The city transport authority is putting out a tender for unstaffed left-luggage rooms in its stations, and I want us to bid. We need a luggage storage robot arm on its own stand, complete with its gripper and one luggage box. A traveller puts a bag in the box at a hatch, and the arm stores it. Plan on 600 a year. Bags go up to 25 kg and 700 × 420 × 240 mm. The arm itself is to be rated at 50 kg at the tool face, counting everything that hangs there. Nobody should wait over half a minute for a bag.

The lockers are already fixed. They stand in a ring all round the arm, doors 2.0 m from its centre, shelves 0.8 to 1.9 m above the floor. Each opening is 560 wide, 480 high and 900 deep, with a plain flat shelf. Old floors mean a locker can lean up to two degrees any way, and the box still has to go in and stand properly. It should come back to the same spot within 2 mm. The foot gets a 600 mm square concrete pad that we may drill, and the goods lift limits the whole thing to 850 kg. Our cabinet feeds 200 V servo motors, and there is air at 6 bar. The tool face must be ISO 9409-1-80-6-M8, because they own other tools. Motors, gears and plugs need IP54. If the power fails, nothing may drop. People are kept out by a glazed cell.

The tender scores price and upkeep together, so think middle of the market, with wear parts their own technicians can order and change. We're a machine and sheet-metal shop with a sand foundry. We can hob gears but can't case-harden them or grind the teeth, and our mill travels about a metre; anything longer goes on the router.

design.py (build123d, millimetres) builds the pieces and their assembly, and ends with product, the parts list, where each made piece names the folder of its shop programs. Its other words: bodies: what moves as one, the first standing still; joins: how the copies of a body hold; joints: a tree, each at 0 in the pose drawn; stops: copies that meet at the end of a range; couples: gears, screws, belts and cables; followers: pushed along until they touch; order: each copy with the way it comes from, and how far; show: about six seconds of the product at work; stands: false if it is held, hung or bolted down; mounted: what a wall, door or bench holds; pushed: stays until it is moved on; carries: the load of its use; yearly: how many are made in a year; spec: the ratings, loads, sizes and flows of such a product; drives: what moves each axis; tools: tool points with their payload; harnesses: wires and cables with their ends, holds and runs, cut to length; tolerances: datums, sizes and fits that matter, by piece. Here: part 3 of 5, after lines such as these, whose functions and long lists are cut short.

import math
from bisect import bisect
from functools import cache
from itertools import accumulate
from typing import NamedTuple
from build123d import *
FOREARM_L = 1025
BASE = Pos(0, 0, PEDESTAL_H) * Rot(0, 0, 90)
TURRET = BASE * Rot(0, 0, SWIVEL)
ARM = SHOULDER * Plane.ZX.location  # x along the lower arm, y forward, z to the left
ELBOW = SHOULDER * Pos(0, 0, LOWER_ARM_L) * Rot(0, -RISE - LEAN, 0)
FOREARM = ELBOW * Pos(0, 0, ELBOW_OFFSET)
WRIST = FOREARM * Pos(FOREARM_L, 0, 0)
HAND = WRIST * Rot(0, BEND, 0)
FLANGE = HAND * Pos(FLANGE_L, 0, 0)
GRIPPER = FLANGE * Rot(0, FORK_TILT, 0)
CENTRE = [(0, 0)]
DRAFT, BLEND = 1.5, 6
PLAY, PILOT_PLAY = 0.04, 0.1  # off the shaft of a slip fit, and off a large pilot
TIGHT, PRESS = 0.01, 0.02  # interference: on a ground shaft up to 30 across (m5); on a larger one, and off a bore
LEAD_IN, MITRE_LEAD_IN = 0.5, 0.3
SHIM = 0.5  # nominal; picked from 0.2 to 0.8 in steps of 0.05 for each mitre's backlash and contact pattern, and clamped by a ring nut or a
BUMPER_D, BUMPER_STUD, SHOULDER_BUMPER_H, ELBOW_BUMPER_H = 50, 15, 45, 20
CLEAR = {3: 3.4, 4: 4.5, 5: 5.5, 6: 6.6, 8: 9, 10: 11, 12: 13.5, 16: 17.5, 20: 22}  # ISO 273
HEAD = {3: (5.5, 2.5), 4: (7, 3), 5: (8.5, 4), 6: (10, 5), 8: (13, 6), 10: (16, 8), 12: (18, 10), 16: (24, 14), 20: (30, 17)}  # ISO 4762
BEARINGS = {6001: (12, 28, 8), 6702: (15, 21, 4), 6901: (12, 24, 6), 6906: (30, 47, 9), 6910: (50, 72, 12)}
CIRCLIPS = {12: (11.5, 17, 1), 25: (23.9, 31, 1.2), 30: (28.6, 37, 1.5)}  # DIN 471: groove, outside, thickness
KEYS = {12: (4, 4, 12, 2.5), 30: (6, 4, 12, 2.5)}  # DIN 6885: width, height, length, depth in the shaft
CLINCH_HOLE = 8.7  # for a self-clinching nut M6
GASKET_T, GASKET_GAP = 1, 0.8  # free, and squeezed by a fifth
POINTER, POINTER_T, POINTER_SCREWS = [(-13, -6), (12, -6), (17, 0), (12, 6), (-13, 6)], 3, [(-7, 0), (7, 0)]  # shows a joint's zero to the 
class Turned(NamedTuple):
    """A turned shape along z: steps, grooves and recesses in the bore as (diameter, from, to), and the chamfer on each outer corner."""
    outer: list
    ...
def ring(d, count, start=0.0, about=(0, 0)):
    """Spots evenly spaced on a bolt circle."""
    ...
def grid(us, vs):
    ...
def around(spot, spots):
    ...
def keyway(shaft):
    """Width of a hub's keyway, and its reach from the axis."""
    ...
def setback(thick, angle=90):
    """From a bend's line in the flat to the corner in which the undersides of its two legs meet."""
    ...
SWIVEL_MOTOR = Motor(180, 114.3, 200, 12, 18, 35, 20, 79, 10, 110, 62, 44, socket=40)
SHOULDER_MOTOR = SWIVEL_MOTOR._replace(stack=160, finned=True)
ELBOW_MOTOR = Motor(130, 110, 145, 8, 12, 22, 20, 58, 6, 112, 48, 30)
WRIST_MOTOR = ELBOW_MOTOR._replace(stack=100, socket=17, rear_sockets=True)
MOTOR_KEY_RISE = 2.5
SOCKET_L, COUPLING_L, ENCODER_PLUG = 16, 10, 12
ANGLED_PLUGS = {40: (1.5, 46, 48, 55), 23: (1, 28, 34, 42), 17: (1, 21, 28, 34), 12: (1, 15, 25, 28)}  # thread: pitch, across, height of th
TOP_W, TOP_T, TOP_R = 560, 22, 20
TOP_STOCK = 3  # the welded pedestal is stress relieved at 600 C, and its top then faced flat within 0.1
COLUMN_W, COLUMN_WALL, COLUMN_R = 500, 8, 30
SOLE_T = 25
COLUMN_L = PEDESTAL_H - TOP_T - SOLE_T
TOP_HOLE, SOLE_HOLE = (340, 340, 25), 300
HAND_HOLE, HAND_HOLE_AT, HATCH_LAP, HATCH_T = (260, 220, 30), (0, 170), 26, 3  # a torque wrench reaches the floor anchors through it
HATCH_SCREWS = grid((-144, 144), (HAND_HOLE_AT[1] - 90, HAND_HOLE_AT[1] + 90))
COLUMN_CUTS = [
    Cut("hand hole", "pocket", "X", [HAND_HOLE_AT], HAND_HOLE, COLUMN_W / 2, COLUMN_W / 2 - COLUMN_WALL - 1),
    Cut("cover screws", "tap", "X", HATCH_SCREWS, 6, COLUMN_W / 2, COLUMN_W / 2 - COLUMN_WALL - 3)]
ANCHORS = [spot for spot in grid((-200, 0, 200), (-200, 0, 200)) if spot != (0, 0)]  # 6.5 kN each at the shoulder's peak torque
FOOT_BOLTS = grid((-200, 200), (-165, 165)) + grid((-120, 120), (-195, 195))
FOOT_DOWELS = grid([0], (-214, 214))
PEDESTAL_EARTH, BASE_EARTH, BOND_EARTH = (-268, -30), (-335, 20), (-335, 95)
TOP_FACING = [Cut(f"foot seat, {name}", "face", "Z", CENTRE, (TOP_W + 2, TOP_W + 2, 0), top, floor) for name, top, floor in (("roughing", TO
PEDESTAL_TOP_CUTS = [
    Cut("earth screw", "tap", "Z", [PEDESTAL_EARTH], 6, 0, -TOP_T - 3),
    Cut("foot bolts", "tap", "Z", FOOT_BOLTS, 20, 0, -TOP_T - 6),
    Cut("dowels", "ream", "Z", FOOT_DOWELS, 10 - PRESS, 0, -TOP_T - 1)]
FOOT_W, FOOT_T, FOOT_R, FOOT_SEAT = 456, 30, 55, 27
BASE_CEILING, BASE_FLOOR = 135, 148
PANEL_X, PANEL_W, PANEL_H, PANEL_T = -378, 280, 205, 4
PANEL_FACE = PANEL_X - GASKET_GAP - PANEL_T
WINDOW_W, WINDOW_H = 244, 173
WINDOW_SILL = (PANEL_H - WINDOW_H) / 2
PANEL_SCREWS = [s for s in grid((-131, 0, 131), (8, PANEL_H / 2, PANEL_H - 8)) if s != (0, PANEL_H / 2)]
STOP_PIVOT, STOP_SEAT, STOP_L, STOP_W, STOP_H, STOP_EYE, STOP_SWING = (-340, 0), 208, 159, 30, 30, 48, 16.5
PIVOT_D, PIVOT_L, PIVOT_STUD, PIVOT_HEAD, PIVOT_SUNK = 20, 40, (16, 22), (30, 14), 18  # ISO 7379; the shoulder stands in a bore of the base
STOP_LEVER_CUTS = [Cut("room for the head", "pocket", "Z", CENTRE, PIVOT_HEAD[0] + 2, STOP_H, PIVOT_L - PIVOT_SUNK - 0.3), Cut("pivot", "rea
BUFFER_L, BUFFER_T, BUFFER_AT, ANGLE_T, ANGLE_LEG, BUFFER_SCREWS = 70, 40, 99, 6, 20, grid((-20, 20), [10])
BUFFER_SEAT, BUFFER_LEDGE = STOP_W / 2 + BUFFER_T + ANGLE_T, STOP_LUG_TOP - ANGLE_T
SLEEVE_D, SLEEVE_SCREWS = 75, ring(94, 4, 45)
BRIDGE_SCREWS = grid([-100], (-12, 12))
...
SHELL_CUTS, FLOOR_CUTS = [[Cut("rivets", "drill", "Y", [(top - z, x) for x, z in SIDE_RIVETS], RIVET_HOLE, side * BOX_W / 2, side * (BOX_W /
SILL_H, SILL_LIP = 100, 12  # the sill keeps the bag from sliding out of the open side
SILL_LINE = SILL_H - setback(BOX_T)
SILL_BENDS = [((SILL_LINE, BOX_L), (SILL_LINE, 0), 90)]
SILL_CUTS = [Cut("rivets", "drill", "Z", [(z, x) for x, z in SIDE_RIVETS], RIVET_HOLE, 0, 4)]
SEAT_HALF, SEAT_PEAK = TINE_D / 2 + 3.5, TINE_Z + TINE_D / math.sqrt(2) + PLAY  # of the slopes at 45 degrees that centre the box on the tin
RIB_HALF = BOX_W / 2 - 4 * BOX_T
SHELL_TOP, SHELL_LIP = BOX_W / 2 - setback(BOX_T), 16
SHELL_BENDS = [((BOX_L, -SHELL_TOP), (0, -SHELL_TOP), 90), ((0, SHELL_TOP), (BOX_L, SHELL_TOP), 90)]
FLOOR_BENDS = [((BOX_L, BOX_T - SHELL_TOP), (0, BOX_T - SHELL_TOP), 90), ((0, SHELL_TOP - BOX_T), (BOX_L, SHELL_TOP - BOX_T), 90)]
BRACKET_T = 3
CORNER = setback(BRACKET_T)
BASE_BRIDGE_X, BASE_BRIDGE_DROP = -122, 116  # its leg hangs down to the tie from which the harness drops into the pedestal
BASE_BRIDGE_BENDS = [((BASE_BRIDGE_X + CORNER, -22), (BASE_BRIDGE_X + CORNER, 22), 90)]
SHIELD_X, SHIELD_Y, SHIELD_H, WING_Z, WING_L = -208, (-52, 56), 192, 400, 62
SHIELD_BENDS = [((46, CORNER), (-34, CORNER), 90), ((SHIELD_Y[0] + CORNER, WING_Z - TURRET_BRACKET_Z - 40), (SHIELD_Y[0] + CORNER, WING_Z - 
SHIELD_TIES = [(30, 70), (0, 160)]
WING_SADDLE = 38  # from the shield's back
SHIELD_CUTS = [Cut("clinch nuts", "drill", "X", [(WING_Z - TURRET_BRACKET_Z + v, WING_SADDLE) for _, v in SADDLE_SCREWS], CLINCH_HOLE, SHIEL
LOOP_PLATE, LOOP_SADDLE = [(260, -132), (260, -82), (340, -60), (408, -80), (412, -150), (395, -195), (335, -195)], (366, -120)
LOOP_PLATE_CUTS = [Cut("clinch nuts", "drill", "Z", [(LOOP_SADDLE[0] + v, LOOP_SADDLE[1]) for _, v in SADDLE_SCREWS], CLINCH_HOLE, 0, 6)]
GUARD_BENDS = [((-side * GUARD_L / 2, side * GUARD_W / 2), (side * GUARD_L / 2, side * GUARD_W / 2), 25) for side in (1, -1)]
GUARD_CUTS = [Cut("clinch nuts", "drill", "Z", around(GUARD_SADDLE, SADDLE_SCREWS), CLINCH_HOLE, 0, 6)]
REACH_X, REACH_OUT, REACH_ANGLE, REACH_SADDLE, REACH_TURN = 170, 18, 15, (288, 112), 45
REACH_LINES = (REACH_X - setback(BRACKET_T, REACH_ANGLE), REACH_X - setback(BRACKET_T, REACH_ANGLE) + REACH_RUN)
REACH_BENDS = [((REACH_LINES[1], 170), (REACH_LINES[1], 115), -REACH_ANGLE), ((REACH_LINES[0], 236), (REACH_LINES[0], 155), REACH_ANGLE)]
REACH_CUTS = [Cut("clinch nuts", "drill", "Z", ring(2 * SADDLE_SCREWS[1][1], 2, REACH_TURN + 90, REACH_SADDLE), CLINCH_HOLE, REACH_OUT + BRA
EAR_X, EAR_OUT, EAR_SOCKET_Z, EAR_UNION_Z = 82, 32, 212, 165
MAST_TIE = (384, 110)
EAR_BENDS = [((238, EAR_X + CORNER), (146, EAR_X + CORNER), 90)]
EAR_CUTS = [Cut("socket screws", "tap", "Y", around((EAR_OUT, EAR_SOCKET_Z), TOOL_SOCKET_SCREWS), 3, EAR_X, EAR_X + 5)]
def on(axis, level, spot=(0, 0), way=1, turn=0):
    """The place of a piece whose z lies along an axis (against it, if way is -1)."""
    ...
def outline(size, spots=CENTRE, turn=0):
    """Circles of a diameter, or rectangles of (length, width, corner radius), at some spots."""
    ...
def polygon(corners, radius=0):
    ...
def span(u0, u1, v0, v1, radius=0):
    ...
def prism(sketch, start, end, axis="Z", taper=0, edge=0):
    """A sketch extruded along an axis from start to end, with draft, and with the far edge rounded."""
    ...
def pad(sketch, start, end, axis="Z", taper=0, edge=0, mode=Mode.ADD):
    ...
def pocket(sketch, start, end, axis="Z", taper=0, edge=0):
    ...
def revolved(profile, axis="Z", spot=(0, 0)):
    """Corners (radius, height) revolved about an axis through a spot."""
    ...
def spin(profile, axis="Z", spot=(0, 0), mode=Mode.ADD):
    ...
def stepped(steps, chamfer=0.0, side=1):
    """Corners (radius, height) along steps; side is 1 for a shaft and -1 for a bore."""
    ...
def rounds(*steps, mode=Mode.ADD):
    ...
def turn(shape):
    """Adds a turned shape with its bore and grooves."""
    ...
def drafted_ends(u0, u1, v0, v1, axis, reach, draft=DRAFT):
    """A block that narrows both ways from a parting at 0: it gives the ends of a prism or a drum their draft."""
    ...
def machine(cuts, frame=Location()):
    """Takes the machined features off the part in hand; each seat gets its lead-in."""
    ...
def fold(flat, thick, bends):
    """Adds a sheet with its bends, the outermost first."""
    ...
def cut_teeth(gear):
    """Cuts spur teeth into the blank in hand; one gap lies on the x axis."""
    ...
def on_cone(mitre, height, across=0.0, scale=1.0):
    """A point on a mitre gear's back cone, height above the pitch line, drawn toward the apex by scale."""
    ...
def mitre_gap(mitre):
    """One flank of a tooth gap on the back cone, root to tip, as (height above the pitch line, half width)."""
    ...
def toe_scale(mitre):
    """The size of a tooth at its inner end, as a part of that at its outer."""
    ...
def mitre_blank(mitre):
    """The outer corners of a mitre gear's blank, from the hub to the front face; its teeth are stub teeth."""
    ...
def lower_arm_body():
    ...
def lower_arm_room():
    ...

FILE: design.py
def make_lower_arm():
    with BuildPart() as arm:
        add(lower_arm_body())
        add(lower_arm_room(), mode=Mode.SUBTRACT)
        machine([ARM_TOOLING, *LOWER_ARM_CUTS])
    return arm.part


@cache
def elbow_body():
    """Parted at y = 0."""
    with BuildPart() as body:
        pad(polygon(around(ROLL_AT, CASE_OUTLINE), 14), CASE_X - 10, CASE_FRONT + 4, "X", edge=12)  # gear case of the wrist motors
        add(drafted_ends(0, 400, CASE_X - 7, CASE_FRONT + 2, "Y", 170), mode=Mode.INTERSECT)
        pad(span(340, CASE_TOP + 4.5, TOP_SADDLE[0] - 19, TOP_SADDLE[0] + 19, 5), 0, TOP_SADDLE[1] + 38, "Y", DRAFT)  # pad of the cable saddle
        add(revolved(ELBOW_NOSE, "X", ROLL_AT) & drafted_ends(0, 400, 100, NOSE_X + 5, "Y", 130))
        pad(outline(ELBOW_DRUM_D), ELBOW_MOTOR_Y + 3, ELBOW_FACE - 3, "Y", DRAFT)
        for lobe in ELBOW_LOBES:
            pad(polygon(lobe, 14), *LOBE_Y, "Y", 3, 4)
        pad(outline((44, 44, 6), [LOBE_PAD]) + outline(36, LOBE_BOSSES) + outline(28, LOBE_HOLES), LOBE_Y[0] - 1, ELBOW_MOTOR_Y + 3, "Y")
        pad(span(BOSS_Z[0] - 7, BOSS_Z[1] + 5, BOSS_X[0] - 7, BOSS_X[1] + 5, 9), 0, BOSS_Y - 3, "Y", 1.1)
        pad(polygon(ELBOW_WEB, 18), 0, -36, "Y", 3, 10)
        pad(polygon(ELBOW_WEB, 18), 0, 42, "Y", 5, 8)
        pocket(polygon([(-42, 102), (-42, 114), (26, 146), (60, 164), (60, 102)], 5), 43, 1, "Y", 2)
    return body.part


@cache
def elbow_rooms():
    with BuildPart() as gears:
        pad(polygon(around(ROLL_AT, GEAR_ROOM), 24), CASE_X - 12, 142, "X", edge=5)
        spin([(0, CASE_X - 12), (56, CASE_X - 12), (56, 140), (75, 156), (75, NOSE_X + 35), (0, NOSE_X + 37)], "X", ROLL_AT)
    with BuildPart() as reducer:
        spin([(0, -33), (109, -33), (114, -38), (115, ELBOW_FACE - 3), (112, -95), (0, -95)], "Y")
    return [gears.part, reducer.part]


def make_elbow_housing():
    with BuildPart() as housing:
        add(elbow_body())
        add(elbow_rooms(), mode=Mode.SUBTRACT)
        machine(ELBOW_HOUSING_CUTS + ELBOW_STUDS)
    return housing.part


@cache
def forearm_body():
    """Parted at y = 0."""
    start, end = FOREARM_X - 2, WRIST_JOINT_X + 2
    with BuildPart() as body:
        pad(Rot(0, 0, 45) * outline((WRIST_FLANGE_W + 1, WRIST_FLANGE_W + 1, 10)), end - 30, end + 10)
        add(drafted_ends(end - WRIST_FLANGE_T - 6, end + 2, -90, 90, "Y", 80), mode=Mode.INTERSECT)
        with BuildSketch(Plane.XZ):
            with BuildLine():
                Spline(*FOREARM_TAPER, tangents=[(0, 1), (0, 1)])
                Polyline(FOREARM_TAPER[-1], (FOREARM_D / 2, end - 4), (0, end - 4), (0, start - 4), (ROOT_D / 2, start - 4), FOREARM_TAPER[0])
            make_face()
        revolve(axis=Axis.Z)
        add(drafted_ends(start - 2, end + 10, -90, 90, "Y", 90), mode=Mode.INTERSECT)
        for z in FOREARM_PADS:
            with Locations(Rot(0, 0, 45) * on("X", 36, (0, z))):
                Cone(33, 10, 21, align=(Align.CENTER, Align.CENTER, Align.MIN))
            fillet(body.edges(Select.NEW), BLEND)
        add(Rot(0, 0, -45) * prism(outline((48, 40, 10), [(0, ROOT_PAD_X)]), ROOT_D / 2 - 5, ROOT_D / 2 + 2, "X", 48))
    return body.part


@cache
def forearm_room():
    with BuildPart() as room:
        spin([(0, FOREARM_X - 52), (FOREARM_BORE / 2, FOREARM_X - 50), (FOREARM_BORE / 2, WRIST_JOINT_X + 50), (0, WRIST_JOINT_X + 52)])
    return room.part


def make_forearm():
    with BuildPart() as forearm:
        add(forearm_body())
        add(forearm_room(), mode=Mode.SUBTRACT)
        machine(FOREARM_CUTS)
        machine(ROOT_PAD_CUTS, Rot(0, 0, -45))
    return forearm.part


@cache
def wrist_housing_body():
    """Parted at z = 0."""
    with BuildPart() as body:
        half = WRIST_FLANGE_W / 2
        pad(polygon([(half + 1.5, 0), (half, half), (-half, half), (-half - 1.5, 0), (-half, -half), (half, -half)], 9), NECK_X - 10, NECK_X + 30, "X")
        add(drafted_ends(NECK_X - 4, NECK_X + 23, -70, 70, "Z", 60), mode=Mode.INTERSECT)
        add(revolved(WRIST_BARREL, "Y") & drafted_ends(-100, 100, BEND_FACE - 4.5, TRUNNION_FACE + 3.5, "Z", 95))
        spin([(0, NECK_X), (49, NECK_X), (49, NECK_X + 24), (45, NECK_X + 34), (45, -10), (0, -10)], "X")
    return body.part


@cache
def wrist_housing_room():
    with BuildPart() as room:
        spin([(0, -96), (40, -95), (40, 22), (35, 27), (0, 27)], "Y")
        spin([(0, NECK_X - 36), (NECK_BORE / 2, NECK_X - 35), (NECK_BORE / 2, -29), (33, -24), (0, -24)], "X")
    return room.part


def make_wrist_housing():
    with BuildPart() as housing:
        add(wrist_housing_body())
        add(wrist_housing_room(), mode=Mode.SUBTRACT)
        machine(WRIST_HOUSING_CUTS)
    return housing.part


@cache
def wrist_body_casting():
    """Parted at z = 0. The nose is a wedge, so that it clears the forearm at full bend."""
    with BuildPart() as nose:
        pad(outline(FLANGE_CASE_D + 1) + polygon([(0, -64), (66, -54), (66, 54), (0, 64), (-66, LEG_W / 2), (-66, -LEG_W / 2)]), 60, NOSE_FACE + 6, "X")
        pad(polygon(NOSE_WEDGE), -70, 70, "Y", mode=Mode.INTERSECT)
        for side in (1, -1):
            pocket(span(40, 93, -100, -29), 0, side * 70, taper=-DRAFT)  # room for the bend reducer's flange
    with BuildPart() as body:
        pad(polygon(CHEEK, 22), 40, 110, "Y")
        add(drafted_ends(-80, 160, CHEEK_INNER, CHEEK_FACE + 4, "Z", 70), mode=Mode.INTERSECT)
        add(nose.part)
        spin(CARTRIDGE_BOSS, "Y", (0, SIDE_SHAFT_X))
        for side in (1, -1):
            pad(span(LEG_X - 14, LEG_X + 15, BEND_PLATE_Y - 3, LEG_FOOT_Y, 4), 0, side * LEG_FOOT_W / 2, taper=DRAFT, edge=2)  # foot of the leg
    return body.part


def make_wrist_body():
    with BuildPart() as body:
        add(wrist_body_casting())
        machine(WRIST_BODY_CUTS)
    return body.part


# ================================================================ pedestal
def plate(flat, start, end, cuts=()):
    """A laser-cut plate with its machining."""
    with BuildPart() as part:
        pad(flat, start, end)
        machine(cuts)
    return part.part


def pedestal_top_flat():
    return outline((TOP_W, TOP_W, TOP_R)) - outline(TOP_HOLE)


def make_pedestal_top():
    return plate(pedestal_top_flat(), -TOP_T, TOP_STOCK, TOP_FACING + PEDESTAL_TOP_CUTS)


def make_pedestal_column():
    with BuildPart() as column:
        with BuildSketch():
            RectangleRounded(COLUMN_W, COLUMN_W, COLUMN_R)
            offset(amount=-COLUMN_WALL, mode=Mode.SUBTRACT)
        extrude(amount=COLUMN_L)
        machine(COLUMN_CUTS)
    return column.part


def pedestal_cover_flat():
    return outline((HAND_HOLE[0] + 2 * HATCH_LAP, HAND_HOLE[1] + 2 * HATCH_LAP, 12), [HAND_HOLE_AT]) - outline(CLEAR[6], HATCH_SCREWS)


def make_pedestal_cover():
    return plate(pedestal_cover_flat(), 0, HATCH_T)


def pedestal_sole_flat():
    return outline((COLUMN_W, COLUMN_W, COLUMN_R)) - outline(SOLE_HOLE) - outline(CLEAR[20], ANCHORS)


def make_pedestal_sole():
    return plate(pedestal_sole_flat(), 0, SOLE_T)


# ================================================================ shafts, sleeves and gears
def turned(shape, cuts=(), teeth=None, key=None):
    """A turned piece with its teeth, broached keyway and milled features."""
    with BuildPart() as part:
        turn(shape)
        if key:
            pocket(span(0, key[1], -key[0] / 2, key[0] / 2), shape.outer[0][1], shape.outer[-1][2])
        machine(cuts)
        if teeth:
            cut_teeth(teeth)
    return part.part


def make_cable_sleeve():
    return turned(CABLE_SLEEVE, CABLE_SLEEVE_CUTS)


def make_centre_gear():
    return turned(CENTRE_GEAR, CENTRE_GEAR_CUTS, CENTRE_TEETH)


def make_swivel_pinion():
    return turned(SWIVEL_PINION, SWIVEL_PINION_CUTS, SWIVEL_PINION_TEETH)


def make_flange_pinion():
    return turned(FLANGE_PINION, teeth=FLANGE_PINION_TEETH, key=PINION_KEYWAY)


def make_end_pinion():
    return turned(END_PINION, teeth=END_PINION_TEETH, key=PINION_KEYWAY)


def make_middle_pinion():
    return turned(MID_PINION, teeth=MID_PINION_TEETH, key=PINION_KEYWAY)


def make_roll_gear():
    return turned(ROLL_GEAR, ROLL_GEAR_CUTS, ROLL_TEETH)


def make_bend_gear():
    return turned(BEND_GEAR, teeth=BEND_TEETH, key=keyway(30))


def make_flange_gear():
    return turned(FLANGE_GEAR, teeth=FLANGE_TEETH, key=keyway(12))

def make_bend_shaft():
    return turned(BEND_SHAFT, BEND_SHAFT_CUTS)


def make_flange_shaft():
    return turned(FLANGE_SHAFT, FLANGE_SHAFT_CUTS)


@cache
def make_ring_nut():
    return turned(RING_NUT, RING_NUT_CUTS)


def make_roll_hub():
    return turned(ROLL_HUB, ROLL_HUB_CUTS)


def make_bearing_carrier():
    return turned(BEARING_CARRIER)


def make_trunnion():
    return turned(TRUNNION, TRUNNION_CUTS)


def make_cartridge():
    return turned(CARTRIDGE, CARTRIDGE_CUTS)


@cache
def make_cross_shaft():
    return turned(CROSS_SHAFT, CROSS_SHAFT_CUTS)


def make_side_spur():
    return turned(SIDE_SPUR, teeth=SIDE_TEETH, key=keyway(12))


def make_wrist_spur():
    return turned(WRIST_SPUR, teeth=SPUR_TEETH, key=keyway(12))


def make_idler_gear():
    return turned(IDLER, teeth=IDLER_TEETH)


def make_idler_axle():
    return turned(IDLER_AXLE)


# ================================================================ plates and covers
def stop_lever_flat():
    with BuildSketch() as flat:
        add([outline(STOP_EYE), span(0, STOP_L, -STOP_W / 2, STOP_W / 2)])
        fillet(flat.vertices().filter_by_position(Axis.X, 0, STOP_EYE / 2 - 1), 20)
        fillet(flat.vertices().group_by(Axis.X)[-1], 3)
    return flat.sketch


def make_stop_lever():
    return plate(stop_lever_flat(), 0, STOP_H, STOP_LEVER_CUTS)


def name_plate_flat():
    return outline((ARM_PLATE[0] - 3, ARM_PLATE[1] - 3, 2))


def make_name_plate():
    return plate(name_plate_flat(), 0, NAME_PLATE_T)


def zero_pointer_flat():
    return polygon(POINTER, 1) - outline(CLEAR[4], POINTER_SCREWS)


@cache
def make_zero_pointer():
    return plate(zero_pointer_flat(), 0, POINTER_T)


def hood_window(size):
    return (size[0] - 9, size[1] - 9, 3)


def connector_panel_flat():
    windows = [outline(hood_window(POWER_SIZE), [POWER_SOCKET]), outline(hood_window(ENCODER_SIZE), [ENCODER_SOCKET]), outline(TOOL_SOCKET_D, [TOOL_SOCKET]), outline((*BATTERY_SIZE, 3), [BATTERY])]
    return span(-PANEL_W / 2, PANEL_W / 2, 1, PANEL_H, 4) - outline(CLEAR[5], PANEL_SCREWS) - outline(UNION_HOLE, AIR_INLETS) - windows


def make_connector_panel():
    return plate(connector_panel_flat(), 0, PANEL_T, PANEL_CUTS)


def panel_gasket_flat():
    return span(-PANEL_W / 2, PANEL_W / 2, 1, PANEL_H, 4) - outline(CLEAR[5], PANEL_SCREWS) - outline((WINDOW_W, WINDOW_H, 14), [(0, PANEL_H / 2)])


def make_panel_gasket():
    return plate(panel_gasket_flat(), 0, GASKET_T)


def motor_plate_flat():
    return (polygon(CASE_OUTLINE, 14) & span(-200, CASE_LEFT, -200, 200)) - span(-200, -11, -100, -65.5, 1) - outline(PINION_WAY, WRIST_MOTORS)


def make_motor_plate():
    return plate(motor_plate_flat(), 0, MOTOR_PLATE_T, MOTOR_PLATE_CUTS)


def bend_plate_flat():
    return outline(BEND_PLATE_D) + span(-LEG_FOOT_W / 2 - 2, LEG_FOOT_W / 2 + 2, 0, LEG_X + 15, 12)


def make_bend_plate():
    return plate(bend_plate_flat(), 0, BEND_PLATE_T, BEND_PLATE_CUTS)


def wrist_cover_flat():
    return polygon(CHEEK, 22)


def make_wrist_cover():
    return plate(wrist_cover_flat(), 0, COVER_T, WRIST_COVER_CUTS)


def wrist_gasket_flat():
    return wrist_cover_flat() - outline(WRIST_BODY_CUTS[1].size, WRIST_BODY_CUTS[1].spots) - outline(CLEAR[5], COVER_SCREWS)


def make_wrist_gasket():
    return plate(wrist_gasket_flat(), 0, GASKET_T)


# ================================================================ cable brackets and guards
def bent(flat, thick, bends, cuts=()):
    with BuildPart() as part:
        fold(flat, thick, bends)
        machine(cuts)
    return part.part


def tie_slots(spots, across=0):
    """Pairs of slots for cable ties; across is the sketch axis along which each pair lies."""
    return outline((4, 12, 2) if across == 0 else (12, 4, 2), [s for spot in spots for s in ring(20, 2, 90 * across, spot)])


def base_bridge_flat():
    tie = BASE_BRIDGE_X + 2 * CORNER - BASE_BRIDGE_DROP
    return span(tie - 14, -88, -22, 22, 4) - outline(CLEAR[8], BRIDGE_SCREWS) - tie_slots([(tie, 0)], 1)


def make_base_bridge():
    return bent(base_bridge_flat(), BRACKET_T, BASE_BRIDGE_BENDS)


def turret_shield_flat():
    """x is the turret's y, and y the height above the foot."""
    wing = WING_Z - TURRET_BRACKET_Z
    blank = span(*SHIELD_Y, 12, SHIELD_H, 6) + span(-34, 46, 2 * CORNER - 42, 20, 4) + span(SHIELD_Y[0] + 2 * CORNER - WING_L, 0, wing - 40, wing + 40, 4)
    reliefs = outline((24, 5, 2), grid([SHIELD_Y[0]], (wing - 42.5, wing + 42.5)))
    return blank - reliefs - outline(CLEAR[8], [(y, 2 * CORNER - x + SHIELD_X) for x, y in TURRET_BRACKET_SCREWS]) - tie_slots(SHIELD_TIES[:1], 1) - tie_slots(SHIELD_TIES[1:])


def make_turret_shield():
    return bent(turret_shield_flat(), BRACKET_T, SHIELD_BENDS, SHIELD_CUTS)


def loop_plate_flat():
    return polygon(LOOP_PLATE, 10) - outline(CLEAR[12], PAD_HOLES[::2])


def make_loop_plate():
    return plate(loop_plate_flat(), 0, BRACKET_T, LOOP_PLATE_CUTS)


def arm_guard_flat():
    return outline((GUARD_L, GUARD_W + 2 * GUARD_LIP, 8)) - outline(CLEAR[6], GUARD_SCREWS)


@cache
def make_arm_guard():
    return bent(arm_guard_flat(), BRACKET_T, GUARD_BENDS, GUARD_CUTS)


def harness_bracket_flat():
    """x and y are the elbow housing's x and z."""
    tip = REACH_LINES[1] - setback(BRACKET_T, -REACH_ANGLE) + REACH_SADDLE[0] - REACH_X - REACH_OUT / math.tan(math.radians(REACH_ANGLE))
    near, far = REACH_LINES
    corners = [(106, 155), (near + 14, 155), (far - 14, 115), (far + 14, 115), (tip - 26, 76), (tip + 42, 76), (tip + 42, 170), (far - 14, 170), (near + 14, 236), (106, 236)]
    return polygon(corners, 4) - outline(CLEAR[6], [(x, z) for z, x in HARNESS_BRACKET_SCREWS])


def make_harness_bracket():
    return bent(harness_bracket_flat(), BRACKET_T, REACH_BENDS, REACH_CUTS)


def tool_bracket_flat():
    ear = EAR_X + 2 * CORNER
    blank = span(146, 348, EAR_X + 10, 160, 5) + span(146, 238, ear - 56, 120, 5) + span(330, 404, EAR_X + 10, 128, 5)
    return blank - outline(CLEAR[6], TOOL_BRACKET_SCREWS) - outline(TOOL_SOCKET_D, [(EAR_SOCKET_Z, ear - EAR_OUT)]) - outline(UNION_HOLE, [(EAR_UNION_Z, ear - EAR_OUT)]) - tie_slots([MAST_TIE])


def make_tool_bracket():
    return bent(tool_bracket_flat(), BRACKET_T, EAR_BENDS, EAR_CUTS)


# ================================================================ gripper
def make_adapter():
    with BuildPart() as adapter:
        pad(outline((ADAPTER_W, ADAPTER_H, 0)), -ADAPTER_PILOT, ADAPTER_T)
        machine(ADAPTER_CUTS)
    return adapter.part


def gusset_flat():
    return polygon(GUSSET, 4)


@cache
def make_gusset():
    return plate(gusset_flat(), 0, GUSSET_T, GUSSET_CUTS)


def fork_plate_flat():
    return span(*BRIDGE_X, -BRIDGE_W / 2, BRIDGE_W / 2, 4) - span(36, 132, -56, 56, 15)


def make_fork_plate():
    return plate(fork_plate_flat(), 0, BRIDGE_T, FORK_PLATE_CUTS)


@cache
def make_tine_holder():
    return plate(outline((HOLDER_W, HOLDER_H, 0)), 0, HOLDER_L, TINE_HOLDER_CUTS)


@cache
def make_actuator_mount():
    return plate(outline((HOLDER_W, HOLDER_H, 0)), 0, MOUNT_T, ACTUATOR_MOUNT_CUTS)


@cache
def make_tine():
    return turned(TINE, TINE_CUTS)


@cache
def make_latch_pin():
    """Its tip is z = 0."""
    with BuildPart() as pin:
        spin([(0, 0), *LATCH_PIN, (0, LATCH_PIN_L)])
    return pin.part


def cable_post_flat():
    return span(POST_X - POST_W / 2, POST_X + POST_W / 2, POST_END, 42, 8) - outline(CLEAR[6], POST_SCREWS) - tie_slots([POST_TIE])


def make_cable_post():
    return plate(cable_post_flat(), 0, BRACKET_T, POST_CUTS)


# ================================================================ luggage box
def box_front_flat():
    windows = outline((KEYHOLE_W + 2, 48, 2), grid((-TINE_Y, TINE_Y), [TINE_Z]))
    return span(-FRONT_W / 2, FRONT_W / 2, 0, FRONT_H, 2) - windows - outline(RIVET_HOLE, FRONT_RIVETS)


def make_box_front():
    return plate(box_front_flat(), 0, FRONT_T)


def keyhole_plate_flat():
    keyhole = span(-KEYHOLE_W / 2, KEYHOLE_W / 2, -KEYHOLE_DROP, 7, 2) + outline(TINE_D + 7)
    return span(-53, 53, -32, 30, 3) - keyhole - outline(RIVET_HOLE, KEYHOLE_RIVETS)


@cache
def make_keyhole_plate():
    return plate(keyhole_plate_flat(), 0, KEYHOLE_T)


def box_shell_flat():
    """The top lies face down; the closed left side folds up at -y and a lip over the open side at +y."""
    return span(0, BOX_L, -SHELL_TOP - BOX_H + setback(BOX_T), SHELL_TOP + SHELL_LIP)


def make_box_shell():
    return bent(box_shell_flat(), BOX_T, SHELL_BENDS, SHELL_CUTS)


def box_floor_flat():
    half = SHELL_TOP - BOX_T + FLOOR_Z - setback(BOX_T)
    notches = outline((2 * LATCH_ROOM, 110, 1), grid([0], (-TINE_Y, TINE_Y)))
    return span(0, BOX_L, -half, half) - notches


def make_box_floor():
    return bent(box_floor_flat(), BOX_T, FLOOR_BENDS, FLOOR_CUTS)


def box_sill_flat():
    """x is the height, and y the length."""
    return span(0, SILL_LINE + SILL_LIP, 0, BOX_L)


def make_box_sill():
    return bent(box_sill_flat(), BOX_T, SILL_BENDS, SILL_CUTS)


def box_back_flat():
    return span(-BOX_W / 2, BOX_W / 2, 0, BOX_H, 2 * BOX_T)


def make_box_back():
    return plate(box_back_flat(), 0, BOX_T)


def box_rib_flat():
    """Its windows close in a V over the tines."""
    low, eaves = TINE_Z - KEYHOLE_DROP, SEAT_PEAK - SEAT_HALF
    window = [(0, SEAT_PEAK), (-SEAT_HALF, eaves), (-SEAT_HALF, low), (SEAT_HALF, low), (SEAT_HALF, eaves)]
    return span(-RIB_HALF, RIB_HALF, 4, FLOOR_Z - BOX_T, 2) - [polygon(around((y, 0), window), 2) for y in (-TINE_Y, TINE_Y)]


def box_gusset_flat():
    """It slopes over the outer side of the left tine; turned round, it fits the right one."""
    top, inner = FLOOR_Z - BOX_T, TINE_Y + SEAT_HALF
    return polygon([(TINE_Y + SEAT_PEAK - top, top), (inner, SEAT_PEAK - SEAT_HALF), (inner, 4), (RIB_HALF, 4), (RIB_HALF, top)], 1)


@cache
def make_box_gusset():
    return plate(box_gusset_flat(), 0, FRONT_T)


def make_box_rib():
    return plate(box_rib_flat(), 0, FRONT_T)


def make_battery_board():
    return plate(outline((*BOARD_SIZE, 0)) - outline(3.2, BOARD_SCREWS), 0, BOARD_T)


# ================================================================ bought units
def sockets(motor):
    """Mouth and direction of a motor's power socket and of its encoder socket."""
    rear = -motor.stack - motor.brake
    if motor.rear_sockets:
        return [((46, y, rear - SOCKET_L), (0, 0, -1)) for y in (20, -20)]
    return [((motor.square / 2 - 3 + SOCKET_L, 0, rear + motor.brake / 2), (1, 0, 0)), ((motor.square / 4 + SOCKET_L, 0, rear - motor.encoder / 2), (1, 0, 0))]


def socket(mouth, way, d):
    with Locations(Plane(mouth, z_dir=way)):
        Cylinder(d / 2, SOCKET_L + 3, align=(Align.CENTER, Align.CENTER, Align.MAX))
        Cylinder(d / 2 - 2, 2, align=(Align.CENTER, Align.CENTER, Align.MAX), mode=Mode.SUBTRACT)


def screw_heads(spots, size, level):
    """The heads of a bought unit's own screws, on a face that looks down."""
    head, key = HEAD[size]
    pad(outline(head, spots), level, level - size)
    for spot in spots:
        pocket(polygon(ring(key / math.cos(math.pi / 6), 6, 0, spot)), level - size, level - size / 2)


def motor_frame(motor, inset):
    """The section of a motor's frame: round, or square with its corners fluted for the screws."""
    width = motor.square - inset
    return outline(width) if motor.finned else (outline((width, width, 0)) & outline(1.16 * width)) - outline(2.4 * motor.bolt, ring(motor.circle, 4, 45))


@cache
def make_stator(motor):
    """Flange, frame and wound stack of a servo motor; the flange's face is z = 0 and the shaft points up."""
    d = motor.square - 4
    with BuildPart() as stator:
        pad(motor_frame(motor, 4), -motor.stack, -motor.flange)
        if motor.finned:
            with BuildSketch() as grooves:
                with PolarLocations(d / 2, 36):
                    Rectangle(12, 7)
            pocket(grooves.sketch, -motor.stack + 6, -motor.flange - 50)
        pad(outline((motor.square, motor.square, motor.square / 9)) - outline(CLEAR[motor.bolt], ring(motor.circle, 4, 45)), -motor.flange, 0)
        pad(outline(motor.pilot - PLAY), 0, 4)
        rounds((motor.shaft + 6, -motor.stack, -motor.stack + 12), (d / 2 + 2, -motor.stack + 12, -20), (motor.shaft + 6, -20, 4), mode=Mode.SUBTRACT)
    return stator.part


@cache
def make_rotor(motor):
    """Keyed shaft with magnet drum, brake disc and code disc."""
    rear, journal = -motor.stack - motor.brake, motor.shaft + 6 - PLAY
    with BuildPart() as rotor:
        rounds((motor.square / 4, rear - 14, rear - 12), (10, rear - 12, rear + 18), (motor.square / 2, rear + 18, rear + 24), (journal, rear + 24, -motor.stack + 12.1),
               (motor.square / 2 - 2, -motor.stack + 12.1, -20.1), (journal, -20.1, motor.shoulder), (motor.shaft, motor.shoulder, motor.reach))
        pad(span(-motor.key / 2, motor.key / 2, motor.shoulder + 6, motor.reach - 2, motor.key / 2), 0, motor.shaft / 2 + MOTOR_KEY_RISE, "X")
        pocket(outline(end_screw(motor)), motor.reach, motor.reach - 22)
    return rotor.part


@cache
def make_brake(motor):
    rear = -motor.stack - motor.brake
    with BuildPart() as brake:
        pad(motor_frame(motor, 2), -motor.stack, rear, edge=3 * motor.finned)
        screw_heads(ring(0.85 * motor.square, 4, 45), 5, rear)
        for (mouth, way), d in zip(sockets(motor)[:1 + motor.rear_sockets], (motor.socket, ENCODER_PLUG)):
            socket(mouth, way, d)
        rounds((12, rear, rear + 17.7), (motor.square / 2 + 4, rear + 17.7, rear + 24.3), (motor.shaft + 8, rear + 24.3, -motor.stack), mode=Mode.SUBTRACT)
    return brake.part


@cache
def make_encoder(motor):
    rear = -motor.stack - motor.brake
    with BuildPart() as encoder:
        pad(outline((motor.square / 2, motor.square / 2, motor.square / 6)), rear, rear - motor.encoder, edge=5)
        screw_heads(ring(0.38 * motor.square, 4, 45), 3, rear - motor.encoder)
        pocket(outline(motor.square / 4 + 6), rear, rear - 18)
        if not motor.rear_sockets:
            socket(*sockets(motor)[1], ENCODER_PLUG)
    return encoder.part


@cache
def make_angled_plug(size):
    """The socket's mouth is z = 0, and the cable leaves along x."""
    _, across, height, outlet = ANGLED_PLUGS[size]
    with BuildPart() as plug:
        pad(outline(across), -COUPLING_L, height / 3, edge=1)  # coupling nut
        pad(outline(size), 0, height + 0.65 * size, edge=size / 5)
        pad(outline(0.8 * size, [(0, height)]), 0, outlet, "X", taper=5)
        pocket(outline(size), -COUPLING_L, 0)
    return plug.part


@cache
def make_mitre(mitre, hand):
    """The apex is the origin, the body lies below it, and one gap ends on the x axis; hand is 1 or -1."""
    (root, root_w), _, (tip, tip_w) = side = mitre_gap(mitre)
    sections, toe = [], toe_scale(mitre) - 0.04
    for scale in (toe + (1.04 - toe) * k / 4 for k in range(5)):
        flanks = [Edge.make_three_point_arc(*[on_cone(mitre, h, way * w, scale) for h, w in side]) for way in (1, -1)]
        lands = [Edge.make_line(on_cone(mitre, h, w, scale), on_cone(mitre, h, -w, scale)) for h, w in ((root, root_w), (tip, tip_w))]
        sections.append(Wire(flanks + lands).rotate(Axis.Z, -hand * math.degrees(math.sqrt(2) * math.tan(math.radians(SPIRAL)) * math.log(scale))))
    gap = Solid.make_loft(sections)
    width, reach = keyway(mitre.bore)
    with BuildPart() as gear:
        spin([*mitre_blank(mitre), *stepped([(mitre.bore, SHIM - mitre.hub, -mitre.front)], MITRE_LEAD_IN, -1)[::-1]])
        pocket(span(0, reach, -width / 2, width / 2), -mitre.hub, -mitre.front)
        with PolarLocations(0, mitre.teeth):
            add(gap, mode=Mode.SUBTRACT)
    return gear.part


def make_unit(name):
    """One part of a bought reducer."""
    return turned(*REDUCERS[name])


@cache
def make_screw(size, length):
    head, key = HEAD[size]
    tip = min(0.6, 0.12 * size)
    with BuildPart() as screw:
        spin([(0, -length), (size / 2 - tip, -length), (size / 2, tip - length), (size / 2, 0), (head / 2, 0), (head / 2, 0.9 * size), (head / 2 - 0.09 * size, size), (0, size)])
        pocket(polygon(ring(key / math.cos(math.pi / 6), 6)), size, 0.45 * size)
    return screw.part


@cache
def make_ring(bore, outside, width):
    """A washer, shim, wave spring, lip seal or stand-off."""
    return plate(outline(outside) - outline(bore), 0, width)


def raceway(number, play=0):
    """The steps of an inner ring's outside, with the groove by which the balls hold the other ring."""
    bore, outside, width = BEARINGS[number]
    land, groove = [bore + part * (outside - bore) + play for part in (0.32, 0.2)]
    return (land, 0, 0.3 * width + play / 2), (groove, 0.3 * width + play / 2, 0.7 * width - play / 2), (land, 0.7 * width - play / 2, width)


@cache
def make_inner_ring(number):
    bore, _, width = BEARINGS[number]
    return turned(Turned(raceway(number), [(bore, 0, width)], chamfer=0))


@cache
def make_outer_ring(number):
    """With its balls, cage and seals."""
    bore, outside, width = BEARINGS[number]
    with BuildPart() as part:
        add(make_ring(outside - 0.3 * (outside - bore), outside, width))
        pad(outline(outside - 1), 0.3, width - 0.3)
        rounds(*raceway(number, PLAY), mode=Mode.SUBTRACT)
    return part.part


@cache
def make_circlip(shaft):
    groove, outside, thick = CIRCLIPS[shaft]
    return plate(outline(outside) - outline(groove) - span(-outside, 0, -1, 1), 0, thick)


def make_snap_ring():
    bore, outside, thick = SNAP_RING
    return plate(outline(outside) - outline(bore) - span(-outside, 0, -4, 4), 0, thick)


@cache
def make_key(shaft):
    width, height, length, depth = KEYS[shaft]
    with BuildPart() as key:
        pad(outline((width, length, width / 2)), shaft / 2 - depth, shaft / 2 - depth + height, "X")
    return key.part


@cache
def make_pin(d, length):
    return turned(Turned([(d, 0, length)], chamfer=d / 10))


@cache
def make_fork_pad():
    return plate(outline(FORK_PAD), 0, FORK_PAD_T)


@cache
def make_sleeve_bush():
    """It lines an end of the cable sleeve, which is z = 0."""
    bore = CABLE_SLEEVE.inner[0][0]
    with BuildPart() as bush:
        turn(Turned([(bore + 2 * PRESS, -20, 0), (SLEEVE_D - 2, 0, 8)], [(bore - 8, -20, 8)], chamfer=0))
        fillet(bush.edges().group_by(Axis.Z)[-1].sort_by(SortBy.RADIUS)[0], 6)
        chamfer(bush.edges().group_by(Axis.Z)[0], 1)
    return bush.part


@cache
def make_rivet(grip):
    with BuildPart() as rivet:
        with BuildSketch(Plane.XZ):
            with BuildLine():
                Polyline((3.5, -grip), (2, -grip), (2, 0), (3.5, 0))
                TangentArc((0, 2.4), (3.5, 0), tangent=(1, 0))
                TangentArc((0, -grip - 2.4), (3.5, -grip), tangent=(1, 0))
                Line((0, 2.4), (0, -grip - 2.4))
            make_face()
        revolve(axis=Axis.Z)
    return rivet.part


@cache
def make_o_ring(bore, cord):
    with BuildPart() as o_ring:
        Torus((bore + cord) / 2, cord / 2)
    return o_ring.part


@cache
def make_nipple(size):
    with BuildPart() as nipple:
        rounds((size, -5.5, 0), (4.5, 0, 7), (6.5, 7, 11))
        pad(polygon(ring(size + 5, 6)), 0, 4)
    return nipple.part


@cache
def make_air_union():
    with BuildPart() as union:
        rounds((12, -16, -12), (14, -12, 0), (15, 0, 18))
        pad(polygon(ring(24, 6)), 0, 8)
        pocket(outline(5), -16, 18)
    return union.part


def make_blanking_plug():
    with BuildPart() as plug:
        rounds((14, -12, 0), (15, 0, 12))
        pad(polygon(ring(24, 6)), 0, 8)
    return plug.part


@cache
def make_union_nut():
    with BuildPart() as nut:
        pad(polygon(ring(21 / math.cos(math.pi / 6), 6)), 0, 7)
        spin([(7, 0), (10.5, 0), (12.2, 1.3), (12.2, 5.7), (10.5, 7), (7, 7)], mode=Mode.INTERSECT)
    return nut.part


def make_earth_stud():
    with BuildPart() as part:
        pad(outline(EARTH_STUD[0]), 0, EARTH_STUD[1])
        chamfer(part.edges().group_by(Axis.Z)[-1], 0.6)
    return part.part


def make_earth_nut():
    with BuildPart() as nut:
        pad(polygon(ring(10 / math.cos(math.pi / 6), 6)), 0, 5.2)
        spin([(3, 0), (5, 0), (5.8, 0.6), (5.8, 4.6), (5, 5.2), (3, 5.2)], mode=Mode.INTERSECT)
    return nut.part


@cache
def make_clinch_nut():
    return turned(Turned([(CLINCH_HOLE, -0.9, 0), (11, 0, 4)], [(6, -0.9, 4)], chamfer=0))

@cache
def make_grease_plug():
    with BuildPart() as plug:
        rounds((10, -8, 0), (14, 0, 3))
        pocket(polygon(ring(5 / math.cos(math.pi / 6), 6)), 3, -2)
    return plug.part


@cache
def make_bumper(height):
    with BuildPart() as bumper:
        pad(outline(BUMPER_D), 0, height, taper=2, edge=4)
        pad(outline(10), 0, -BUMPER_STUD)
    return bumper.part


def make_pivot_screw():
    under, top = PIVOT_L - PIVOT_SUNK, PIVOT_L - PIVOT_SUNK + PIVOT_HEAD[1]
    with BuildPart() as screw:
        rounds((PIVOT_STUD[0], -PIVOT_SUNK - PIVOT_STUD[1], -PIVOT_SUNK), (PIVOT_D - PLAY, -PIVOT_SUNK, under), (PIVOT_HEAD[0], under, top))
        pocket(polygon(ring(10 / math.cos(math.pi / 6), 6)), top, top - 9)
    return screw.part


@cache
def make_buffer():
    """The origin is the middle of the lug's edge that its angle hangs on."""
    return plate(span(-BUFFER_L / 2, BUFFER_L / 2, -ANGLE_T - BUFFER_T, -ANGLE_T, 3), ANGLE_T - STOP_H, ANGLE_T)


@cache
def make_buffer_angle():
    with BuildPart() as angle:
        pad(span(-BUFFER_L / 2, BUFFER_L / 2, -ANGLE_T, ANGLE_LEG) - outline(CLEAR[6], BUFFER_SCREWS), 0, ANGLE_T)
        pad(span(-BUFFER_L / 2, BUFFER_L / 2, -ANGLE_T, 0), 0, ANGLE_T - STOP_H)
    return angle.part


@cache
def make_saddle(d=SADDLE_D, width=SADDLE_W, screw=6, reach=SADDLE_SCREWS[1][1]):
    """A cable saddle; the bundle runs along x."""
    r, foot = d / 2, reach + screw + 2
    with BuildPart() as saddle:
        pad(outline(d + 2 * SADDLE_T, [(0, r)]) + span(-r - SADDLE_T, r + SADDLE_T, 0, r) + span(-foot, foot, 0, SADDLE_T), -width / 2, width / 2, "X")
        pocket(outline(d, [(0, r)]) + span(-r, r, -r, r), -width / 2, width / 2, "X")
        pocket(outline(CLEAR[screw], grid([0], (-reach, reach))), 0, SADDLE_T)
    return saddle.part


def make_hood_socket(size):
    """A bulkhead housing of a heavy-duty connector; the panel's face is z = 0."""
    with BuildPart() as housing:
        pad(outline((size[0] + 2, size[1] + 22, 4)) - outline(CLEAR[4], hood_screws(size)), 0, 4)
        pad(outline((*size[:2], 6)), 4, 26)
        pad(outline((6, size[1] / 2, 2), grid((-size[0] / 2, size[0] / 2), [0])), 10, 26)  # locking levers
        pocket(outline((size[0] - 9.8, size[1] - 9.8, 3)), 0, 26)
    return housing.part


def make_hood_insert(size):
    return plate(outline((size[0] - 10, size[1] - 10, 3)), -INSERT_L, 26)


def make_hood(size):
    """Its gland points down, at -y."""
    width, height, length = size
    with BuildPart() as hood:
        pad(outline((width, height, 0)), 26, 26 + length)
        fillet(hood.edges().filter_by(Axis.X).group_by(Axis.Z)[-1].sort_by(Axis.Y)[-1], 0.55 * length)  # its rounded back
        fillet([edge for edge in hood.edges() if edge.center().Z > 27 and abs(edge.center().X) > 1], 5)
        pad(outline(0.8 * width, [(26 + length - width / 2 - 2, 0)]), 0, -height / 2 - GLAND_L, "Y", edge=4)
        pad(polygon(ring(width, 6, 0, (26 + length - width / 2 - 2, 0))), -height / 2 + 2, -height / 2 - 9, "Y")
    return hood.part


@cache
def make_tool_socket():
    with BuildPart() as housing:
        rounds((TOOL_BARREL, -8, 0), (TOOL_THREAD, 0, 16))
        pad(outline((38.1, 38.1, 4)) - outline(CLEAR[3], TOOL_SOCKET_SCREWS), 0, 3)
    return housing.part


@cache
def make_tool_insert():
    return turned(Turned([(TOOL_BARREL - 3, -INSERT_L - 12, -8)], chamfer=1))


@cache
def make_tool_plug():
    return turned(Turned([(37, 16, 36), (30, 36, 68), (24, 68, 82), (16, 82, TOOL_PLUG_L)], chamfer=1.5))


def make_battery_holder():
    with BuildPart() as holder:
        pad(outline((BATTERY_SIZE[0] + 22, BATTERY_SIZE[1] + 8, 3)) - outline(CLEAR[3], BATTERY_SCREWS), 0, 3)
        pad(outline((BATTERY_SIZE[0] - 1, BATTERY_SIZE[1] - 1, 3)), -BATTERY_DEPTH, 10, edge=2)
    return holder.part


@cache
def make_bush():
    return turned(Turned([(35, -1.5, 0), (28 + PRESS, 0, 20)], [(TINE_D + 0.02, -1.5, 20)], chamfer=0.3))


@cache
def make_actuator():
    with BuildPart() as actuator:
        pad(outline((ACTUATOR_W, ACTUATOR_W, 5)), 0, -ACTUATOR_L, edge=2)
        pad(outline(20 - PLAY), 0, 4)
        rounds((34, -60, -14), (VANE_SHAFT + PLAY, -14, 4), mode=Mode.SUBTRACT)
        machine(ACTUATOR_THREADS)
    return actuator.part


@cache
def make_actuator_vane():
    return turned(Turned([(34 - PLAY, -59.9, -14.1), (VANE_SHAFT - PLAY, -14.1, 44)]), [TINE_CUTS[0]._replace(kind="drill", size=VANE_PIN_HOLE)])


@cache
def make_latch_plunger():
    """Its ball is drawn pushed back, as it runs on the tine while the latch turns; the body ends at z = 0."""
    with BuildPart() as plunger:
        rounds((8, -PLUNGER_L, 0), (2.8, 0, 0.45))
    return plunger.part


def make_valve():
    return plate(outline((*VALVE_SIZE[:2], 2)), 0, -VALVE_SIZE[2], VALVE_THREADS)


def make_box_sensor():
    return plate(outline((*SENSOR_SIZE[:2], 2)), 0, -SENSOR_SIZE[2], SENSOR_THREADS)


# ================================================================ where things stand
def point(place, x=0.0, y=0.0, z=0.0):
    return [round(v, 4) for v in (place * Pos(x, y, z)).position]


def direction(place, x=0.0, y=0.0, z=1.0):
    return [round(v, 7) for v in ((place * Pos(x, y, z)).position - place.position).normalized()]


def meshed(driver, driver_teeth, wheel, wheel_teeth):
    """The wheel's place, turned so that its teeth meet the driver's gaps, and its turns for one turn of the driver."""
    axes = [Vector(direction(place)) for place in (driver, wheel)]
    parallel = abs(axes[0].dot(axes[1])) > 0.5
    contact = (driver.position + wheel.position) / 2 if parallel else driver.position - axes[0] - axes[1]
    spokes = [(place.inverse() * Pos(contact)).position for place in (driver, wheel)]
    phases = [math.atan2(s.Y, s.X) / math.tau * teeth for s, teeth in zip(spokes, (driver_teeth, wheel_teeth))]
    sense = math.copysign(1, axes[0].cross(contact - driver.position).dot(axes[1].cross(contact - wheel.position)))
    return wheel * Rot(0, 0, (phases[1] - sense * phases[0] - 0.5) % 1 * 360 / wheel_teeth), sense * driver_teeth / wheel_teeth


def up(z, way=1):
    return on("Z", z, way=way)


PANEL = BASE * on("X", PANEL_FACE)
BOARD = PANEL * Pos(*BOARD_AT, STANDOFF_L)


def on_panel(spot):
    """z points out of the panel and y up."""
    return PANEL * Pos(*spot) * Rot(0, 180, 0)


STOP_LEVER = BASE * Pos(*STOP_PIVOT, STOP_SEAT)
BUFFERS = [BASE * on("Z", BUFFER_LEDGE, *at_buffer(side, CENTRE), turn=turn + side * STOP_SWING) for side, turn in ((1, 0), (-1, 180))]
SHOULDER_AXIS, ELBOW_AXIS, ROLL_AXIS = TURRET * on("Y", 0, SHOULDER_AT), ELBOW * on("Y", 0), FOREARM * on("X", 0)
BEND_AXIS, HAND_AXIS, FLANGE_AXIS, TOOL = WRIST * on("Y", 0), HAND * on("Y", 0), HAND * on("X", 0), FLANGE * on("X", 0)
ARM_END = ARM * Pos(*ARM_TIP)
TUBE = ROLL_AXIS * Rot(0, 0, 45)
POINTERS = [SHOULDER_AXIS * Pos(*SHOULDER_POINTER), ARM * Pos(*SHOULDER_POINTER, ARM_DOG_Z), ELBOW * on("Y", ELBOW_MOTOR_Y, LOBE_BOSSES[1], turn=90)]

SWIVEL_MOUNT = TURRET * on("Z", SWIVEL_MOTOR_Z, SWIVEL_MOTOR_AT, -1, 180)
SHOULDER_MOUNT = SHOULDER_AXIS * on("Z", SHOULDER_MOTOR_Y, way=-1, turn=180)
ELBOW_MOUNT = ELBOW_AXIS * on("Z", ELBOW_MOTOR_Y, way=-1, turn=90)
WRIST_MOUNTS = [ROLL_AXIS * on("Z", PLATE_X, spot, turn=turn) for spot, turn in zip(WRIST_MOTORS, (90, 90, 180))]
MOTORS = [(SWIVEL_MOTOR, SWIVEL_MOUNT), (SHOULDER_MOTOR, SHOULDER_MOUNT), (ELBOW_MOTOR, ELBOW_MOUNT), *[(WRIST_MOTOR, mount) for mount in WRIST_MOUNTS]]
OUTLETS = [(TURRET, 0, -1, 0), (TURRET, -1, 0, 0), (ELBOW, 0, 0, 1), (ELBOW, 0, 0.6, 0.8), (ELBOW, 0, 0, -1), (ELBOW, 0, 0.8, 0.6)]


def plugged(mount, mouth, way, outlet):
    """The place of an angled plug on a motor's socket."""
    place = mount * Plane(mouth, z_dir=way).location
    x, y, _ = direction(place.inverse() * outlet[0], *outlet[1:])
    return place * Rot(0, 0, math.degrees(math.atan2(y, x)))


POWER_PLUGS, ENCODER_PLUGS = [[plugged(mount, *sockets(motor)[k], outlet) for (motor, mount), outlet in zip(MOTORS, OUTLETS)] for k in (0, 1)]

SWIVEL_ROTOR, SWIVEL_STEP = meshed(TURRET, CENTRE_TEETH.teeth, SWIVEL_MOUNT, SWIVEL_PINION_TEETH.teeth)
SWIVEL_PINION_AT = SWIVEL_ROTOR * up(SWIVEL_MOTOR_Z - SWIVEL_PINION_Z, -1)
WRIST_ROTORS = ROLL_ROTOR, BEND_ROTOR, FLANGE_ROTOR = [meshed(ROLL_AXIS, wheel.teeth, mount, pinion.teeth)[0] for mount, wheel, pinion in zip(WRIST_MOUNTS, WHEELS, PINIONS)]
ROLL_STEP, BEND_STEP, FLANGE_STEP = [-wheel.teeth / pinion.teeth for wheel, pinion in zip(WHEELS, PINIONS)]
APEX = ROLL_AXIS * up(FOREARM_L)
BEND_INPUT, BEND_MITRE_STEP = meshed(APEX, LARGE_MITRE.teeth, BEND_AXIS, LARGE_MITRE.teeth)
CROSS, CROSS_STEP = meshed(APEX, SMALL_MITRE.teeth, BEND_AXIS * up(0, -1), SMALL_MITRE.teeth)
IDLER_AT, IDLER_STEP = meshed(CROSS, SPUR_TEETH.teeth, HAND * on("Y", SPUR_Y - 12, (0, IDLER_X)), IDLER_TEETH.teeth)
SIDE, SIDE_STEP = meshed(IDLER_AT, IDLER_TEETH.teeth, HAND * on("Y", 0, (0, SIDE_SHAFT_X), -1), SIDE_TEETH.teeth)
FLANGE_INPUT, FLANGE_MITRE_STEP = meshed(SIDE, SMALL_MITRE.teeth, HAND * on("X", SIDE_SHAFT_X, way=-1), SMALL_MITRE.teeth)
SMALL_MITRES = [APEX, CROSS, SIDE, FLANGE_INPUT]

PINION_BEARING = TURRET * Pos(*SWIVEL_MOTOR_AT, PINION_BEARING_Z)
TUBE_BEARINGS = [ROLL_AXIS * up(z) for z in (REAR_BEARING_X, FRONT_BEARING_X)]
WRIST_BEARINGS = [shaft * up(z) for shaft in (CROSS, SIDE) for z in (-35.5, -76.5)] + [IDLER_AT * up(2)]
SMALL_KEYS = [apex * up(-SMALL_KEY_AT) for apex in SMALL_MITRES] + [ROLL_AXIS * up(FLANGE_SHAFT_KEYS[0]), CROSS * up(CROSS_SHAFT_KEYS[0]), SIDE * up(CROSS_SHAFT_KEYS[0])]
MITRE_WASHERS = [apex * up(-SMALL_MITRE.front) for apex in SMALL_MITRES]
SMALL_CLIPS = [ROLL_AXIS * up(FLANGE_GEAR_X, -1), CROSS * up(-SPUR_Y, -1), SIDE * up(-SPUR_Y, -1)]
SMALL_SHIMS = [apex * up(-SMALL_MITRE.hub) for apex in SMALL_MITRES] + [ROLL_AXIS * up(NESTED_BEARING_X, -1)]
LARGE_KEYS = [APEX * up(-LARGE_KEY_AT), BEND_INPUT * up(-LARGE_KEY_AT), ROLL_AXIS * up(BEND_SHAFT_KEYS[0])]
LARGE_DOWELS = [*[BASE * Pos(*spot, -9) for spot in FOOT_DOWELS], TURRET * Pos(*CARRIER_DOWEL[0], CARRIER_TOP - 10),
                ARM * Pos(*HUB_DOWEL[0], SHOULDER_OUTPUT_Z - 10), ARM_END * Pos(*HUB_DOWEL[0], ELBOW_OUTPUT_Z - 10), *[HAND_AXIS * Pos(*spot, BEND_PLATE_Y - 9) for spot in LEG_DOWELS]]
SMALL_DOWELS = [*[ROLL_AXIS * Pos(*spot, CASE_X - 8) for spot in PLATE_DOWELS], TUBE * Pos(*FOREARM_DOWEL[0], FOREARM_X - 4)]
WRIST_DOWELS = [TUBE * Pos(*spot, WRIST_JOINT_X - 10) for spot in ring(WRIST_DOWEL_CIRCLE, 2, WRIST_DOWEL_TURN)]
NIPPLES = [BASE * on("X", SWIVEL_INLET_X, SWIVEL_INLET), TURRET * on("Y", SHOULDER_PORT_Y, SHOULDER_PORTS[0]), ELBOW * on("Y", ELBOW_MOTOR_Y, ELBOW_PORTS[0]),
           ELBOW * on("Y", CASE_LEFT, CASE_NIPPLE), WRIST * up(-MITRE_PORT_Z, -1)]
GREASE_PLUGS = [TURRET * on("Y", TOWER_Y + 4, SWIVEL_OUTLET), TURRET * on("Y", SHOULDER_PORT_Y, SHOULDER_PORTS[1]), ELBOW * on("Y", ELBOW_MOTOR_Y, ELBOW_PORTS[1]),
                ROLL_AXIS * on("Z", PLATE_X, CASE_OUTLET, -1), WRIST * up(MITRE_PORT_Z), HAND * on("Z", HAND_OUTLET_Z, HAND_OUTLET)]
SHOULDER_BUMPERS = [TURRET * on("Z", BUMPER_SEAT, BUMPER_AT), TURRET * on("X", FRONT_BUMPER_SEAT, FRONT_BUMPER_AT)]
ELBOW_BUMPERS = [ELBOW * on(cut.axis, cut.top, cut.spots[0], -1) for cut in ELBOW_STUDS]
SLEEVE_BUSHES = [BASE * up(BASE_FLOOR + z, way) for z, way in zip(CABLE_SLEEVE.inner[0][1:], (-1, 1))]
COLUMN = BASE * up(-TOP_T - COLUMN_L)
HATCH = COLUMN * on("X", COLUMN_W / 2)

BASE_BRIDGE = BASE * up(BASE_CEILING + 1, -1)
SHIELD = TURRET * on("X", SHIELD_X, (0, TURRET_BRACKET_Z))
HARNESS_BRACKET = ELBOW * Pos(0, BOSS_Y, 0) * Plane.XZ.location
GUARD_PLACES = [ARM * on("Z", GUARD_Z - BRACKET_T, spot, turn=turn) for spot, turn in zip(GUARDS, (180, 0))]
EAR_SOCKET, EAR_UNION = [ELBOW * on("X", EAR_X + BRACKET_T, (CASE_LEFT + EAR_OUT, z)) for z in (EAR_SOCKET_Z, EAR_UNION_Z)]
TOOL_SOCKETS = [on_panel(TOOL_SOCKET), EAR_SOCKET]
AIR_UNIONS, SPARE_INLET = [on_panel(AIR_INLETS[0]), EAR_UNION], on_panel(AIR_INLETS[1])
UNION_NUTS = [AIR_UNIONS[0] * up(-PANEL_T, -1), EAR_UNION * up(-BRACKET_T, -1), SPARE_INLET * up(-PANEL_T, -1)]
SADDLES = [  # x points along the harness, away from the base
    TURRET * on("Y", SHIELD_Y[0], (WING_Z, SHIELD_X + WING_SADDLE), -1, 90), TURRET * on("Y", -RIB_END - BRACKET_T, LOOP_SADDLE, -1, -90),
    *[place * on("Z", 0, GUARD_SADDLE, -1, turn) for place, turn in zip(GUARD_PLACES, (180, 0))], HARNESS_BRACKET * on("Z", REACH_OUT + BRACKET_T, REACH_SADDLE, turn=REACH_TURN), ELBOW * on("Z", CASE_TOP, TOP_SADDLE, turn=180)]

TINES = [GRIPPER * on("X", 0, (side * TINE_Y, TINE_Z)) for side in (1, -1)]
PLUNGERS = [place * on("Y", PLUNGER_Y, (HOLDER_X + HOLDER_L / 2, 0)) for place in TINES]
GUSSETS = [GRIPPER * Pos(0, y, 0) * Plane.XZ.location for y in (ADAPTER_W / 2 + GUSSET_T, -ADAPTER_W / 2)]
POST = GUSSETS[1] * up(GUSSET_T)
POST_CLAMP = POST * on("Z", 0, POST_SADDLE, -1, 90)


def seats(frame, spots, level, way=1):
    """Places of screws whose heads bear at a level along a frame's z and stand toward way."""
    return [frame * on("Z", level, spot, way) for spot in spots]


EARTH_SEATS = seats(BASE, [BASE_EARTH], WINDOW_SILL) + seats(BASE, [PEDESTAL_EARTH], -TOP_T, -1) + seats(BASE, [BOND_EARTH], WINDOW_SILL)
STUD_SEAT = PANEL * Pos(*PANEL_EARTH, PANEL_T)
SHOULDER_SEATS, ELBOW_SEATS = seats(ARM, SHOULDER_BOLTS, HUB_SEAT, -1), seats(ARM_END, ELBOW_BOLTS, ELBOW_HUB_SEAT, -1)
FOREARM_SEATS = seats(TUBE, FOREARM_BOLTS, SCALLOP_X)
WRIST_SEATS = seats(TUBE, ring(WRIST_BOLT_CIRCLE, 4), WRIST_JOINT_X - WRIST_FLANGE_T, -1)
# The ring nuts and all screws but the earth screws go in with threadlocker. Hub, wrist and forearm bolts are drawn to 70 kN (M16), 40 kN (M12),
# 25 kN (M10) and 21 kN (M8): friction alone then carries each drive's peak, the forearm's root stays shut to 4700 N m where the elbow's peak
# brings 2500, and the hard washers press the A356-T6 castings with under 160 MPa.
# Faces of grease rooms without O-ring or gasket get liquid sealant. Each room is greased by its nipple with its plug out.
SCREWS = {  # ISO 4762, class 12.9, and 8.8 where plated: size, length, places
    "Foot bolt": (20, 50, seats(BASE, FOOT_BOLTS, FOOT_SEAT + 3)),
